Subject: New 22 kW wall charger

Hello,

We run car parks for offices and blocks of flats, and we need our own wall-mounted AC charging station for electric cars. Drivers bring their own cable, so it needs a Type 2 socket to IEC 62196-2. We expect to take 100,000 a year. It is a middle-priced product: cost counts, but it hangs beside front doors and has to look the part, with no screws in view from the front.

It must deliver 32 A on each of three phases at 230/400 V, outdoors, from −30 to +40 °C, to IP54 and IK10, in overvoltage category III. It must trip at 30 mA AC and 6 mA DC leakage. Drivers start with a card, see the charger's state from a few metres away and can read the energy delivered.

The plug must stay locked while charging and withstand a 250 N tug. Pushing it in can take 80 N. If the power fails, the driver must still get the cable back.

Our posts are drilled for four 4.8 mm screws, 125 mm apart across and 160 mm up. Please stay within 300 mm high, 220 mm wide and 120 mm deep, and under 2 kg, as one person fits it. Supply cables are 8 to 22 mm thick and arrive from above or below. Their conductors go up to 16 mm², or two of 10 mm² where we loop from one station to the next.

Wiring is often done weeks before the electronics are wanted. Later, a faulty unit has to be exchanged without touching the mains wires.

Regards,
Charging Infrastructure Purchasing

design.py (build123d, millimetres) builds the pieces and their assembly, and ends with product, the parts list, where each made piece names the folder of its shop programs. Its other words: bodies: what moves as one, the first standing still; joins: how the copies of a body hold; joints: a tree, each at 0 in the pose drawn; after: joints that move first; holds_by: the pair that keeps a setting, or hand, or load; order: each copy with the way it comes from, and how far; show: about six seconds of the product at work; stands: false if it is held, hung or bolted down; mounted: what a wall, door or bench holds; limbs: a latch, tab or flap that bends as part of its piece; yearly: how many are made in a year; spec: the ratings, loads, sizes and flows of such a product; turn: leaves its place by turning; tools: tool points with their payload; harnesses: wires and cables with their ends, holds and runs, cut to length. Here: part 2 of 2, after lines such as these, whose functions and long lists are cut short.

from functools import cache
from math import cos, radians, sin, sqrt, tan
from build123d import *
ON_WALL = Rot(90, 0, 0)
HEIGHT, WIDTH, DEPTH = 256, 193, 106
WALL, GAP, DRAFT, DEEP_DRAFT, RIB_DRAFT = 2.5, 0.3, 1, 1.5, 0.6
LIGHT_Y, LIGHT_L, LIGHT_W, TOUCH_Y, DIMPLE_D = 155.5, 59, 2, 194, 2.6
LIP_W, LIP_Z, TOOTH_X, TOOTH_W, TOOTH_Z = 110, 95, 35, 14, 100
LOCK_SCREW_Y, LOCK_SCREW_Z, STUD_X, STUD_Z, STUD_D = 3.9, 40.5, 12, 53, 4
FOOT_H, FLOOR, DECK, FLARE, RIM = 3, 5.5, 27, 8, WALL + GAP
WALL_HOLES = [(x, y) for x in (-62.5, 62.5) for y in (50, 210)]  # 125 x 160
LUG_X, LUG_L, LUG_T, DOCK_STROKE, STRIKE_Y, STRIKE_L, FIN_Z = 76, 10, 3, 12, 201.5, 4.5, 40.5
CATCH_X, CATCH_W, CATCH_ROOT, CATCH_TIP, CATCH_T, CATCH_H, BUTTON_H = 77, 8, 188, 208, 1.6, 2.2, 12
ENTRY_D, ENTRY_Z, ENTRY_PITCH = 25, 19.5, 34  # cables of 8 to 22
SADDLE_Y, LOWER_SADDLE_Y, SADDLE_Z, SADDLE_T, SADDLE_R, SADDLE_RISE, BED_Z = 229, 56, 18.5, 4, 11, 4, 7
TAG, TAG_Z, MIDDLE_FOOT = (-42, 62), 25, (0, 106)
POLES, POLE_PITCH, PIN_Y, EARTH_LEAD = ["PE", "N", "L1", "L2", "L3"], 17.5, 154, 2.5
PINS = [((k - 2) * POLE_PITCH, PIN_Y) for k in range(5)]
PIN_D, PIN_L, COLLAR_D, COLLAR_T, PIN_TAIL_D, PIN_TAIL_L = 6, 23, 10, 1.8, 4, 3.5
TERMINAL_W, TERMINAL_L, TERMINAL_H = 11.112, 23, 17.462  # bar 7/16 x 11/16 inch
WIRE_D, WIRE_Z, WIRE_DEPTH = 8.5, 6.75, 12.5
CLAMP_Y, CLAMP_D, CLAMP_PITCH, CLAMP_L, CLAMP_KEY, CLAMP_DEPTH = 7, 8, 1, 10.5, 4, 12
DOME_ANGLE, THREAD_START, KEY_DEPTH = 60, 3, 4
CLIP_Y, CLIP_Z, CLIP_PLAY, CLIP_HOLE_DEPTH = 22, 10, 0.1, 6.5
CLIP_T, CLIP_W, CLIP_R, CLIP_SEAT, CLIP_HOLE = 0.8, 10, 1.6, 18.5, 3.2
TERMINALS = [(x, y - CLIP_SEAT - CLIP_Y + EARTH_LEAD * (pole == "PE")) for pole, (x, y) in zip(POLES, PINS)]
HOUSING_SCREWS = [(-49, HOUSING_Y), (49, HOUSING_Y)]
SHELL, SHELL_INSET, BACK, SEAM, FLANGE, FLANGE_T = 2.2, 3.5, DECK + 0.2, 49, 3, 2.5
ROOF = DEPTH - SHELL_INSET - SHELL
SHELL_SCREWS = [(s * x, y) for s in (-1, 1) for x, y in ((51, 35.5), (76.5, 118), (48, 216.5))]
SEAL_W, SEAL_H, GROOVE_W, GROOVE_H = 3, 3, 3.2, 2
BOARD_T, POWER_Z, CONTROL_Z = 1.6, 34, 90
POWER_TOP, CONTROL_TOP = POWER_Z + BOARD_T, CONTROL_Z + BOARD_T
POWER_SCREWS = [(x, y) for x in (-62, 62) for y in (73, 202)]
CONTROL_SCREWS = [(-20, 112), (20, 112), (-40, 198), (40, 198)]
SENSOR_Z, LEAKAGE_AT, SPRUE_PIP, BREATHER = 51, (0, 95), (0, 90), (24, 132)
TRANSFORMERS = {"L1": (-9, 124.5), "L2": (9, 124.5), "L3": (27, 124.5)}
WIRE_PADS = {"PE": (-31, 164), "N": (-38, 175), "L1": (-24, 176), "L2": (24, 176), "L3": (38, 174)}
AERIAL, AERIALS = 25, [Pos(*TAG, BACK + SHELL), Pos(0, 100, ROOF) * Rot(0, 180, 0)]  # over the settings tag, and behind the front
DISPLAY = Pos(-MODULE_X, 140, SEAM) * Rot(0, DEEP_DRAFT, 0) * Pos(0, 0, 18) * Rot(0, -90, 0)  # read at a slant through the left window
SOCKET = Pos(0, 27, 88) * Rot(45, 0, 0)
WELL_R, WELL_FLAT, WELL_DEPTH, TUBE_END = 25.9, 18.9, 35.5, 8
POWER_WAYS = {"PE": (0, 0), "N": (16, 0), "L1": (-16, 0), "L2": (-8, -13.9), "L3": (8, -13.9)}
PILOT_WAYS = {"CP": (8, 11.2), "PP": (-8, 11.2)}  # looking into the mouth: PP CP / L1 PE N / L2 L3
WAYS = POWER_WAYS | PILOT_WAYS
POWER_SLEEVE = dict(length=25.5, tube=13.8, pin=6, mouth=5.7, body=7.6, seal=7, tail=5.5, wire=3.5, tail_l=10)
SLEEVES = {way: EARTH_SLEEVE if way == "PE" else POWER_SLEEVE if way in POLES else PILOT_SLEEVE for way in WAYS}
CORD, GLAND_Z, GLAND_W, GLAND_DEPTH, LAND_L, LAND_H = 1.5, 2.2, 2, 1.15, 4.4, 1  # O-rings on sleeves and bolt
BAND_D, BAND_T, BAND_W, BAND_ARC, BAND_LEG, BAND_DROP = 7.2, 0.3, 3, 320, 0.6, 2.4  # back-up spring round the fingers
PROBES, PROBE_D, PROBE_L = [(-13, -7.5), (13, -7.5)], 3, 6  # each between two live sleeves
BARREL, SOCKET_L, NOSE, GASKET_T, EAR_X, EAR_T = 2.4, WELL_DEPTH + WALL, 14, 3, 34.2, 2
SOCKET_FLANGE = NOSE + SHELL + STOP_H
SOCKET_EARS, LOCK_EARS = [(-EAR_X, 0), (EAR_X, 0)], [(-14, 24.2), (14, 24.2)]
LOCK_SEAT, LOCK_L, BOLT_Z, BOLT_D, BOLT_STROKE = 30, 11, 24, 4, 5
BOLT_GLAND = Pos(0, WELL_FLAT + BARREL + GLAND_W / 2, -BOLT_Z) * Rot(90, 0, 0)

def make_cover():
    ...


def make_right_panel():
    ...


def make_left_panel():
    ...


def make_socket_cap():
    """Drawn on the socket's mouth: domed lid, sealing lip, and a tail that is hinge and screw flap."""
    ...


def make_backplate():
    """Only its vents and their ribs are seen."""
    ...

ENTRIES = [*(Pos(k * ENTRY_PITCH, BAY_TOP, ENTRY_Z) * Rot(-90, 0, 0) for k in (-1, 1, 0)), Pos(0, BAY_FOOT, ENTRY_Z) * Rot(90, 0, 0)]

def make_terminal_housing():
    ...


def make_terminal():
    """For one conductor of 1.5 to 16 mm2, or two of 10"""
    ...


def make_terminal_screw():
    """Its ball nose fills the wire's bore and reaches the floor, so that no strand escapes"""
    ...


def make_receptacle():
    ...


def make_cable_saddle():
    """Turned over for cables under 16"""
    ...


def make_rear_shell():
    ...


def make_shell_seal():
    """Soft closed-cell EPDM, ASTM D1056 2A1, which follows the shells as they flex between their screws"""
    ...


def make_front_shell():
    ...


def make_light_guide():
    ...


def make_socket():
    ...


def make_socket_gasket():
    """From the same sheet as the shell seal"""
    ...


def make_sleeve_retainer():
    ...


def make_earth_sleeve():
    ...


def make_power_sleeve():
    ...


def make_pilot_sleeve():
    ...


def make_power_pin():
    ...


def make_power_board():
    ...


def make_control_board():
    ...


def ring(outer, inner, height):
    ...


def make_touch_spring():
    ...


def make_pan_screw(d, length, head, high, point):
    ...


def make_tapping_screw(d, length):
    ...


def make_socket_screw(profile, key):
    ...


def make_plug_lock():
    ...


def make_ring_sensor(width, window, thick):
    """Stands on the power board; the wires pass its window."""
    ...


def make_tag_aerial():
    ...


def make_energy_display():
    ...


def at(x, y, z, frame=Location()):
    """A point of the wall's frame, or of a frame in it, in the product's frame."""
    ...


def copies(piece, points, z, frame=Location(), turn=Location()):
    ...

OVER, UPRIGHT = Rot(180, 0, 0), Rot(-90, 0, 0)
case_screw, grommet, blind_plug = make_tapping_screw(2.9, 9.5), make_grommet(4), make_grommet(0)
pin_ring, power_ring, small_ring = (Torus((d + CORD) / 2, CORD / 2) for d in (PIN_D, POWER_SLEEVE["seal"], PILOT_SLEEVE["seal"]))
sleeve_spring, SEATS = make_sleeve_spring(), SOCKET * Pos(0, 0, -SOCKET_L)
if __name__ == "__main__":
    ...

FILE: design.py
    cover_screw = make_socket_screw([(0, -8), (1.5, -8), (1.5, 0), (2.85, 0), (2.85, 0.4), (2.3, 1.1), (1.3, 1.65), (0, 1.65)], 2)
    clip_seats = [(x, y + CLIP_Y) for x, y in TERMINALS]
    assembly = Compound(children=[
        ON_WALL * make_backplate(),  # Backplate-1
        *copies(make_tapping_screw(4.8, 32), WALL_HOLES, FLOOR),  # Wall screw
        *copies(make_terminal(), TERMINALS, FLOOR),  # Terminal
        *copies(make_terminal_screw(), [(x, y + CLAMP_Y) for x, y in TERMINALS], FLOOR + TERMINAL_H + 1 - CLAMP_L),  # Terminal screw
        *copies(make_receptacle(), clip_seats, FLOOR + CLIP_Z),  # Receptacle
        *copies(ring(6, 3.2, 0.5), clip_seats, FLOOR + CLIP_Z, turn=UPRIGHT * Pos(0, 0, CLIP_T)),  # Spring washer
        *copies(make_pan_screw(3, 6, 5.6, 2.4, 0.4), clip_seats, FLOOR + CLIP_Z, turn=UPRIGHT * Pos(0, 0, CLIP_T + 0.5)),  # Receptacle screw
        ON_WALL * Pos(0, 0, FLOOR) * make_terminal_housing(),  # Terminal housing-1
        *copies(case_screw, HOUSING_SCREWS, FOOT_H, turn=OVER),  # Housing screw
        ON_WALL * Pos(*TAG, TAG_Z) * ring(25, 0, 0.6),  # Settings tag-1
        ON_WALL * Pos(0, LOCK_SCREW_Y + WALL, LOCK_SCREW_Z) * Rot(90, 0, 0) * ring(4, 3, -4),  # Insert-1
        *[ON_WALL * place * Rot(-DRAFT, 0, 0) * grommet for place in ENTRIES[:2]],  # Cable grommet
        *[ON_WALL * place * Rot(lean, 0, 0) * blind_plug for place, lean in zip(ENTRIES[2:], (-DRAFT, DRAFT))],  # Blind plug
        *copies(make_cable_saddle(), [(-ENTRY_PITCH, SADDLE_Y), (ENTRY_PITCH, SADDLE_Y)], SADDLE_Z),  # Cable saddle
        *copies(make_tapping_screw(3.5, 22), [((k - 1.5) * ENTRY_PITCH, SADDLE_Y) for k in range(4)], SADDLE_Z + SADDLE_T),  # Saddle screw
        ON_WALL * make_rear_shell(),  # Rear shell-1
        *copies(pin_ring, PINS, POWER_Z - COLLAR_T - 1.35),  # O-ring
        ON_WALL * Pos(0, 0, POWER_Z) * make_power_board(),  # Power board-1
        *copies(make_power_pin(), PINS, POWER_Z),  # Power pin
        *copies(case_screw, POWER_SCREWS, POWER_TOP),  # Power board screw
        *copies(make_ring_sensor(17, 7, 9), TRANSFORMERS.values(), POWER_TOP),  # Current transformer
        ON_WALL * Pos(*LEAKAGE_AT, POWER_TOP) * make_ring_sensor(28, 15, 11),  # Leakage sensor-1
        ON_WALL * SOCKET * make_socket(),  # Socket-1
        ON_WALL * SEATS * make_earth_sleeve(),  # Earth sleeve-1
        *copies(make_power_sleeve(), [WAYS[pole] for pole in POLES[1:]], 0, SEATS),  # Power sleeve
        *copies(make_pilot_sleeve(), PILOT_WAYS.values(), 0, SEATS),  # Pilot sleeve
        *[ON_WALL * SEATS * Pos(*WAYS[pole], SLEEVES[pole]["length"] - BAND_DROP) * sleeve_spring for pole in POLES],  # Sleeve spring
        *copies(power_ring, POWER_WAYS.values(), GLAND_Z, SEATS),  # Sleeve O-ring
        *copies(small_ring, PILOT_WAYS.values(), GLAND_Z, SEATS),  # Pilot O-ring
        ON_WALL * SOCKET * BOLT_GLAND * small_ring,  # Bolt O-ring-1
        ON_WALL * SEATS * make_sleeve_retainer(),  # Sleeve retainer-1
        *copies(ring(PROBE_D, 0, PROBE_L), PROBES, -1.2 - PROBE_L, SEATS),  # Thermistor
        *copies(case_screw, SOCKET_EARS, -SOCKET_L - WALL, SOCKET, OVER),  # Retainer screw
        ON_WALL * SOCKET * make_plug_lock(),  # Plug lock-1
        ON_WALL * SOCKET * Pos(0, WELL_FLAT + 0.4, -BOLT_Z) * UPRIGHT * ring(BOLT_D, 0, 14),  # Lock bolt-1
        *copies(make_tapping_screw(2.9, 19), LOCK_EARS, -LOCK_SEAT - LOCK_L, SOCKET, OVER),  # Lock screw
        ON_WALL * SOCKET * Pos(0, 0, -SOCKET_FLANGE) * make_socket_gasket(),  # Socket gasket-1
        ON_WALL * Pos(0, 0, SEAM - GROOVE_H) * make_shell_seal(),  # Shell seal-1
        ON_WALL * make_front_shell(),  # Front shell-1
        *copies(case_screw, SHELL_SCREWS, SEAM + FLANGE_T),  # Shell screw
        *copies(make_tapping_screw(3.5, 13), SOCKET_EARS, -NOSE, SOCKET),  # Socket screw
        ON_WALL * Pos(0, LIGHT_Y, ROOF) * make_light_guide(),  # Light guide-1
        *[ON_WALL * place * make_tag_aerial() for place in AERIALS],  # Tag aerial
        ON_WALL * Pos(*BREATHER, ROOF) * ring(10, 0, -0.3),  # Breather-1
        ON_WALL * DISPLAY * make_energy_display(),  # Energy display-1
        ON_WALL * Pos(0, TOUCH_Y, CONTROL_TOP) * make_touch_spring(),  # Touch spring-1
        ON_WALL * Pos(0, 0, CONTROL_Z) * make_control_board(),  # Control board-1
        *copies(case_screw, CONTROL_SCREWS, CONTROL_Z, turn=OVER),  # Control board screw
        ON_WALL * make_cover(),  # Cover-1
        ON_WALL * make_left_panel(),  # Left panel-1
        ON_WALL * make_right_panel(),  # Right panel-1
        ON_WALL * Pos(0, LOCK_SCREW_Y, LOCK_SCREW_Z) * Rot(90, 0, 0) * cover_screw,  # Cover screw-1
        ON_WALL * SOCKET * make_socket_cap(),  # Socket cap-1
    ])


def each(name, count):
    return [f"{name}-{k + 1}" for k in range(count)]


def made(name, material, finish, **more):
    return {name: {"folder": name.lower().replace(" ", "_"), "material": material, "finish": finish, **more}}


def clamp_thread(male, y, z0, z1):
    return {"male": male, "d": CLAMP_D, "pitch": CLAMP_PITCH, "from": [0, y, z0], "to": [0, y, z1]}


def put(names, way, travel):
    return {"put": [names] if isinstance(names, str) else names, "from": way, "travel": travel}


FORE, AFT, ABOVE, BELOW = at(0, 0, 1), at(0, 0, -1), at(0, 1, 0), at(0, -1, 0)
MOUTH, TAILS = at(0, -1, 1), at(0, 1, -1)
CONTACTS, CORE_COLOURS = ["Earth sleeve-1", *each("Power sleeve", 4)], ["green-yellow", "blue", "brown", "black", "grey"]


def sleeve_end(name, way):
    return {"on": "Socket-1", "drawn": name, "by": "crimp contact", "at": at(*WAYS[way], -SOCKET_L - SLEEVES[way]["tail_l"], SOCKET), "out": TAILS}


def power_lead(k, pole):
    """6 mm2 from the board, through its sensors, to the sleeve; earth passes outside them. A tie holds each, should its solder fail."""
    (x, y), (u, v) = WIRE_PADS[pole], WAYS[pole]
    tail, (_, ring_y), lane_y = -SOCKET_L - POWER_SLEEVE["tail_l"], LEAKAGE_AT, TRANSFORMERS["L1"][1]
    if pole == "PE":
        holder, tie = "Leakage sensor-1", at(-13.5, ring_y + 4, 60.5)
        before, behind = [at(x, y, 60), at(-13.5, ring_y + 16, 60.5)], [at(-13.5, ring_y - 11, 60.5), at(u, v, tail - 11.5, SOCKET)]
    else:
        lane, high = (0, SENSOR_Z + 7) if pole == "N" else (TRANSFORMERS[pole][0], SENSOR_Z)  # neutral crosses over the phases
        ring_x, ring_z = 0.27 * u, SENSOR_Z + (-3.5 if v else 1.5)
        holder, tie = f"Current transformer-{max(k - 1, 1)}", at(lane, lane_y + 6.5 * (pole != "N"), high)
        before = [at(x, y, 67 if pole == "N" else high), at(lane, lane_y + 18, high)]
        behind = [at(lane, lane_y - 9.5, high), at(ring_x, ring_y + 8, ring_z), at(ring_x, ring_y - 8, ring_z), at(u, v, tail - 7.5, SOCKET)]
    first, second = LEAD_LENGTHS[pole]
    return {"name": f"{pole} lead", "after": f"@contact-{k + 1}", "holds": {"tie": {"tie": holder, "at": tie, "along": BELOW, "after": "@socket"}},
            "runs": [{"via": ["pad", first, *before, "tie", second, *behind, "sleeve"], "dressed": True}],
            "ends": {"pad": {"board": "Power board-1", "ref": f"J{k + 6}", "after": "@socket"}, "sleeve": sleeve_end(CONTACTS[k], pole)},
            "wires": [["GND>PE" if pole == "PE" else pole + "_OUT", "pad.1", "sleeve.1", f"6 mm2 PTFE 600 V {CORE_COLOURS[k]}", 32]]}


def probe_end(k):
    return {"on": f"Thermistor-{k}", "by": "lead", "at": at(*PROBES[k - 1], -SOCKET_L - 1.2 - PROBE_L, SOCKET), "out": TAILS}


def aerial_end(k):
    return {"on": f"Tag aerial-{k + 1}", "by": "lead", "at": at(0, -AERIAL / 2, 1.4, AERIALS[k]), "out": BELOW}


def signal_harness(name, after, start, end, way, nets, amps):
    colours = ("red", "black", "yellow", "white", "violet", "orange")
    return {"name": name, "after": after, "ends": {"a": start, "b": end}, "runs": [{"via": ["a", LEAD_LENGTHS[name], *way, "b"], "cover": "twisted"}],
            "wires": [[net, f"a.{k + 1}", f"b.{k + 1}", f"AWG26 {colours[k]}", amps] for k, net in enumerate(nets.split())]}


LEAD_LENGTHS = {"PE": (87, 46), "N": (92, 69), "L1": (58, 75), "L2": (58, 86), "L3": (55, 96),
                "Lock": 65, "Link": 130, "Display": 65, "Rear aerial": 62, "Front aerial": 48, "Probe 1": 45, "Probe 2": 45}
BLACK = "#1a1a1b plastic"

product = {
    "name": "Wall-mounted AC vehicle charger, 22 kW",
    "yearly": 100000,
    "pieces": {
        **made("Cover", "PC", "#414142 plastic"),
        **made("Left panel", "PC", "#0e0e0f plastic"),
        **made("Right panel", "PC", "#0e0e0f plastic"),
        **made("Socket cap", "rubber EPDM", "black rubber"),
        **made("Backplate", "PC V0", BLACK),
        **made("Terminal housing", "PBT-GF30 V0", BLACK),
        **made("Terminal", "brass C360", "tin", threads=[
            clamp_thread(False, CLAMP_Y, WIRE_Z, TERMINAL_H),
            {"male": False, "d": 3, "pitch": 0.5, "from": [0, CLIP_Y, CLIP_Z], "to": [0, CLIP_Y + 1 - CLIP_HOLE_DEPTH, CLIP_Z]}]),
        # backed out as delivered
        **made("Terminal screw", "bolt steel 23MnB4", "zinc steel", threads=[clamp_thread(True, 0, THREAD_START, CLAMP_L)]),
        **made("Receptacle", "beryllium copper", "silver", flexible=True),
        **made("Cable saddle", "PBT-GF30 V0", BLACK),
        **made("Rear shell", "PC V0", BLACK),
        **made("Front shell", "PC V0", BLACK),
        **made("Shell seal", "foam", "black rubber"),  # closed-cell EPDM sponge
        **made("Light guide", "PC", "white plastic"),
        **made("Socket", "PA6-GF30 V0", BLACK),
        **made("Sleeve retainer", "PA6-GF30 V0", BLACK),
        **made("Socket gasket", "foam", "black rubber"),  # closed-cell EPDM sponge
        **made("Earth sleeve", "copper CuCr1Zr", "silver"),
        **made("Power sleeve", "copper CuCr1Zr", "silver"),
        **made("Pilot sleeve", "phosphor bronze", "silver"),
        **made("Sleeve spring", "stainless spring steel 301", "stainless steel", flexible=True),
        **made("Power pin", "copper ETP", "silver"),
        **made("Touch spring", "stainless steel 304", "stainless steel"),
        **made("Power board", "FR4", "green"),
        **made("Control board", "FR4", "green"),
        "Wall screw": {"bought": "TAPPING 4.8x32", "finish": "stainless steel"},
        "Receptacle screw": {"bought": "ISO7045 M3x6", "finish": "stainless steel"},
        "Spring washer": {"bought": "conical spring washer 3.2 x 6 x 0.5", "material": "stainless steel", "finish": "stainless steel", "grams": 0.1},
        **{name: {"bought": "TAPPING " + size, "finish": "stainless steel"} for name, size in {
            "Housing screw": "2.9x9.5", "Saddle screw": "3.5x22", "Power board screw": "2.9x9.5", "Retainer screw": "2.9x9.5",
            "Lock screw": "2.9x19", "Socket screw": "3.5x13", "Control board screw": "2.9x9.5"}.items()},
        "Shell screw": {"bought": "TAPPING 2.9x9.5", "material": "stainless steel", "finish": "blackened steel"},  # black-oxidised stainless
        "Cover screw": {"bought": "ISO7380 M3x8", "finish": "stainless steel"},
        "Insert": {"bought": "INSERT M3x4"},
        "O-ring": {"bought": "ORING 6x1.5"},
        "Sleeve O-ring": {"bought": "ORING 7x1.5"},
        "Pilot O-ring": {"bought": "ORING 4x1.5"},
        "Bolt O-ring": {"bought": "ORING 4x1.5"},
        "Breather": {"bought": "self-adhesive vent membrane 10, ePTFE on a polyester backing", "material": "PET", "finish": "white plastic", "grams": 0.05},
        "Thermistor": {"bought": "insulated NTC thermistor probe 10k, 3 x 6, 4 kV, with leads", "finish": "black plastic", "grams": 0.3},
        "Cable grommet": {"bought": "stepped cable grommet, 25 hole, cables 8 to 22", "material": "rubber EPDM", "finish": "black rubber", "grams": 3},
        "Blind plug": {"bought": "blind sealing grommet, 25 hole, 2.5 wall", "material": "rubber EPDM", "finish": "black rubber", "grams": 2},
        "Settings tag": {"bought": "self-adhesive passive NFC tag 25", "material": "PET", "finish": "white plastic", "grams": 0.4},
        "Tag aerial": {"bought": "self-adhesive NFC loop aerial 25 x 25 on ferrite, 1 uH, with leads", "material": "PET", "finish": "black plastic", "grams": 0.8},
        "Current transformer": {"bought": "board-mounted current transformer 40 A 2000:1, window 7", "finish": "blue plastic", "grams": 9},
        "Leakage sensor": {"bought": "board-mounted fluxgate residual current sensor 30 mA AC 6 mA DC, 12 V 0.1 W, window 15", "finish": "grey plastic", "grams": 25},
        "Plug lock": {"bought": "Type 2 lock actuator 12 V 3 W, worm drive, position switch, stroke 5", "finish": "dark grey plastic", "grams": 22},
        "Lock bolt": {"bought": "Type 2 lock actuator 12 V 3 W, worm drive, position switch, stroke 5", "finish": "stainless steel", "grams": 1.4},
        "Energy display": {"bought": "OLED display 128 x 32 with sealed lens, 3.3 V 0.05 W", "finish": "black plastic", "grams": 4},
    },
    "bodies": {"frame": ["Backplate-1"], "bolt": ["Lock bolt-1"]},
    "joins": [
        # ultrasonic welds, drawn as melted, without their energy directors
        ["Left panel-1", "Cover-1", "weld"], ["Right panel-1", "Cover-1", "weld"], ["Light guide-1", "Front shell-1", "weld"],
        ["Insert-1", "Backplate-1", "press"],  # knurled and melted in
        ["Rear shell-1", "Backplate-1", "snap"],  # ten lugs slide under hooks; only the catch snaps
        ["Socket cap-1", "Cover-1", "snap"], ["Settings tag-1", "Backplate-1", "glue"], ["Energy display-1", "Front shell-1", "glue"],
        ["Tag aerial-1", "Rear shell-1", "glue"], ["Tag aerial-2", "Front shell-1", "glue"], ["Breather-1", "Front shell-1", "glue"],
        ["Cover-1", "Backplate-1", "snap"],
        *[[name, "Sleeve retainer-1", "glue"] for name in each("Thermistor", 2)],
        *[[spring, sleeve, "snap"] for spring, sleeve in zip(each("Sleeve spring", 5), CONTACTS)],
        *[[name, "Backplate-1", "snap"] for name in each("Cable grommet", 2) + each("Blind plug", 2)],
        *[[name, "Power board-1", "solder"] for name in each("Power pin", 5) + each("Current transformer", 3) + ["Leakage sensor-1"]],
    ],
    "joints": [{"name": "lock", "type": "slide", "on": "frame", "moves": "bolt", "at": at(0, WELL_FLAT, -BOLT_Z, SOCKET), "axis": at(0, -1, -1),
                "range": [0, BOLT_STROKE], "holds_by": ["Plug lock-1", "Lock bolt-1"]}],  # in a power cut the board's capacitor bank draws it back
    "limbs": [  # both bend along a length, not about one line
        {"name": "cap", "of": "Socket cap-1", "box": [[-32, -37, -12], [32, 24, 10]], "at": at(0, -37, -2, SOCKET), "axis": [1, 0, 0], "range": [0, 110]},
        {"name": "catch", "of": "Backplate-1", "box": [[CATCH_X - CATCH_W / 2 - 0.5, CATCH_ROOT + 0.5, DECK - 2], [CATCH_X + CATCH_W / 2 + 0.5, CATCH_TIP + 0.5, DECK + BUTTON_H + 1]],
         "at": at(CATCH_X, CATCH_ROOT + 0.5, DECK - CATCH_T / 2), "axis": [-1, 0, 0], "range": [0, 9]},
    ],
    "order": [
        {"put": ["Backplate-1"]},
        *[step for k in range(1, 6) for step in (
            {"group": f"pole {k}", "steps": [{"put": [f"Terminal-{k}"]}, put(f"Terminal screw-{k}", FORE, 15),
                                             *[put(f"{name}-{k}", ABOVE, 32) for name in ("Receptacle", "Spring washer", "Receptacle screw")]]},
            put(f"@pole {k}", FORE, 110))],
        put("Terminal housing-1", FORE, 110), put(each("Housing screw", 2), AFT, 20), put("Settings tag-1", FORE, 90), put("Insert-1", BELOW, 12),
        put(each("Cable grommet", 2) + ["Blind plug-1"], ABOVE, 25), put("Blind plug-2", BELOW, 15),
        put(each("Wall screw", 4), FORE, 135), put(each("Cable saddle", 2), FORE, 90), put(each("Saddle screw", 4), FORE, 100),
        *[{"group": f"contact-{k}", "steps": [{"put": [sleeve]}, put(f"Sleeve spring-{k}", MOUTH, 8), put(f"Sleeve O-ring-{k}", TAILS, 16)]} for k, sleeve in enumerate(CONTACTS, 1)],
        *[{"group": f"pilot-{k}", "steps": [{"put": [f"Pilot sleeve-{k}"]}, put(f"Pilot O-ring-{k}", TAILS, 16)]} for k in (1, 2)],
        {"group": "socket", "steps": [  # the sleeves come crimped on their leads, and the retainer is threaded over these
            {"put": ["Socket-1"]}, *[put(name, TAILS, 40) for name in each("@contact", 5) + each("@pilot", 2)], put("Sleeve retainer-1", TAILS, 20),
            put(each("Retainer screw", 2) + each("Thermistor", 2), TAILS, 25), put("Bolt O-ring-1", at(0, 1, 1), 15),
            put(["Plug lock-1", "Lock bolt-1"], at(0, 1, 1), 15), put(each("Lock screw", 2), TAILS, 30), put("Socket gasket-1", MOUTH, 25)]},
        {"group": "power", "steps": [
            {"put": ["Power board-1"]}, put(each("Power pin", 5), AFT, 10), put(each("Current transformer", 3) + ["Leakage sensor-1"], FORE, 40),
            put("@socket", MOUTH, 40)]},
        {"group": "lid", "steps": [
            {"put": ["Front shell-1"]}, put(["Light guide-1", "Tag aerial-2", "Breather-1"], AFT, 65), put("Energy display-1", at(-1, 0, 0), 20),
            put("Touch spring-1", AFT, 60), put("Control board-1", AFT, 60), put(each("Control board screw", 4), AFT, 60)]},
        {"group": "module", "steps": [
            {"put": ["Rear shell-1"]}, put(each("O-ring", 5) + ["Tag aerial-1"], FORE, 30), put("Shell seal-1", FORE, 10), put("@power", FORE, 100),
            put(each("Power board screw", 4), FORE, 80), {"put": ["@lid"], "path": [at(0, -11.6, 11.6), at(0, 0, 60)]},
            put(each("Socket screw", 2), MOUTH, 35), put(each("Shell screw", 6), FORE, 70)]},
        {"put": ["@module"], "path": [at(0, DOCK_STROKE, 0), at(0, 0, 100)]},
        {"group": "cover", "steps": [{"put": ["Cover-1"]}, put(["Left panel-1", "Right panel-1"], FORE, 60)]},
        {"put": ["@cover"], "turn": {"at": at(0, HEIGHT - WALL, LIP_Z), "axis": [-1, 0, 0], "angle": 12}, "path": [at(0, 3, 0), at(0, 0, 110)]},
        put("Cover screw-1", BELOW, 15), put("Socket cap-1", MOUTH, 25),
    ],
    "harnesses": [
        *[power_lead(k, pole) for k, pole in enumerate(POLES)],
        {"name": "Pilots", "after": "@pilot-2",
         "ends": {"plug": {"board": "Power board-1", "ref": "J12", "fitted_in_place": True, "after": "@socket", "keyed": "red housing"},
                  "cp": sleeve_end("Pilot sleeve-1", "CP"), "pp": sleeve_end("Pilot sleeve-2", "PP")},
         "runs": [["plug", 66, at(28, 80, 62), at(0, 75, 65), "pp"], ["plug", 42, at(28, 79, 57), "cp"]],
         "wires": [["PP", "plug.1", "pp.1", "AWG24 white", 0.02], ["CP", "plug.2", "cp.1", "AWG24 red", 0.02]]},
        signal_harness("Lock", "@socket", {"board": "Power board-1", "ref": "J13"},
                       {"on": "Plug lock-1", "by": "lead", "at": at(19, 31, -LOCK_SEAT - LOCK_L / 2, SOCKET), "out": [1, 0, 0]},
                       [at(33, 90, 75)], "LOCKED GND MOTOR_A MOTOR_B", 0.3),
        *[signal_harness(f"Probe {k}", "@socket", {"board": "Power board-1", "ref": f"J{k + 14}"}, probe_end(k),
                         [at(s * 27, 66, 53), at(s * 22, 58, 43)], f"HEAT_{k} GND", 0.01) for k, s in ((1, -1), (2, 1))],
        signal_harness("Display", "Control board-1", {"board": "Control board-1", "ref": "J2"},
                       {"on": "Energy display-1", "by": "lead", "at": at(0, 0, -4, DISPLAY), "out": [1, 0, 0]}, [], "+3V3 GND SDA SCL", 0.02),
        signal_harness("Rear aerial", "@power", {"board": "Power board-1", "ref": "J14", "keyed": "black housing"}, aerial_end(0),
                       [at(-40, 47, 41), at(-37, 62, 54)], "TAG_A TAG_B", 0.1),
        signal_harness("Front aerial", "Control board-1", {"board": "Control board-1", "ref": "J4"}, aerial_end(1), [at(0, 86, 82)], "TAG_B COIL", 0.1),
        signal_harness("Link", "@power", {"board": "Power board-1", "ref": "J11"}, {"board": "Control board-1", "ref": "J1"},
                       [at(-47, 80, 63), at(-46, 132, 66)], "+12V GND TX RX TAG_A TAG_B", 0.3),
    ],
    "show": [{"move": {"cap": 110}, "seconds": 1.5}, {"move": {"lock": BOLT_STROKE}, "seconds": 0.8}, {"light": True, "seconds": 1.8},
             {"move": {"lock": 0}, "seconds": 0.7}, {"move": {"cap": 0}, "seconds": 1.2}],
    "stands": False,
    "mounted": ["Backplate-1", *each("Wall screw", 4)],
    "spec": {
        "size": [WIDTH, None, HEIGHT], "grams": 1500, "volts": 400, "amps": 32, "hz": 50, "ka": 10, "bil_kv": 4, "watts_lost": 14, "cooling": "AN", "ip": 54,
        "mates": [["Socket-1", "type 2 female", at(0, 0, -TUBE_END, SOCKET), MOUTH]],
        "swap": {"pull": ABOVE, "grip": "Front shell-1", "release": "catch", "live": False, "tools": True},  # cover off, and isolated, not docked live
        "loads": [{"on": "Socket-1", "newtons": 80, "way": TAILS}, {"on": "Socket-1", "newtons": 250, "way": MOUTH}],  # plugging in; a tug on the locked plug
    },
}
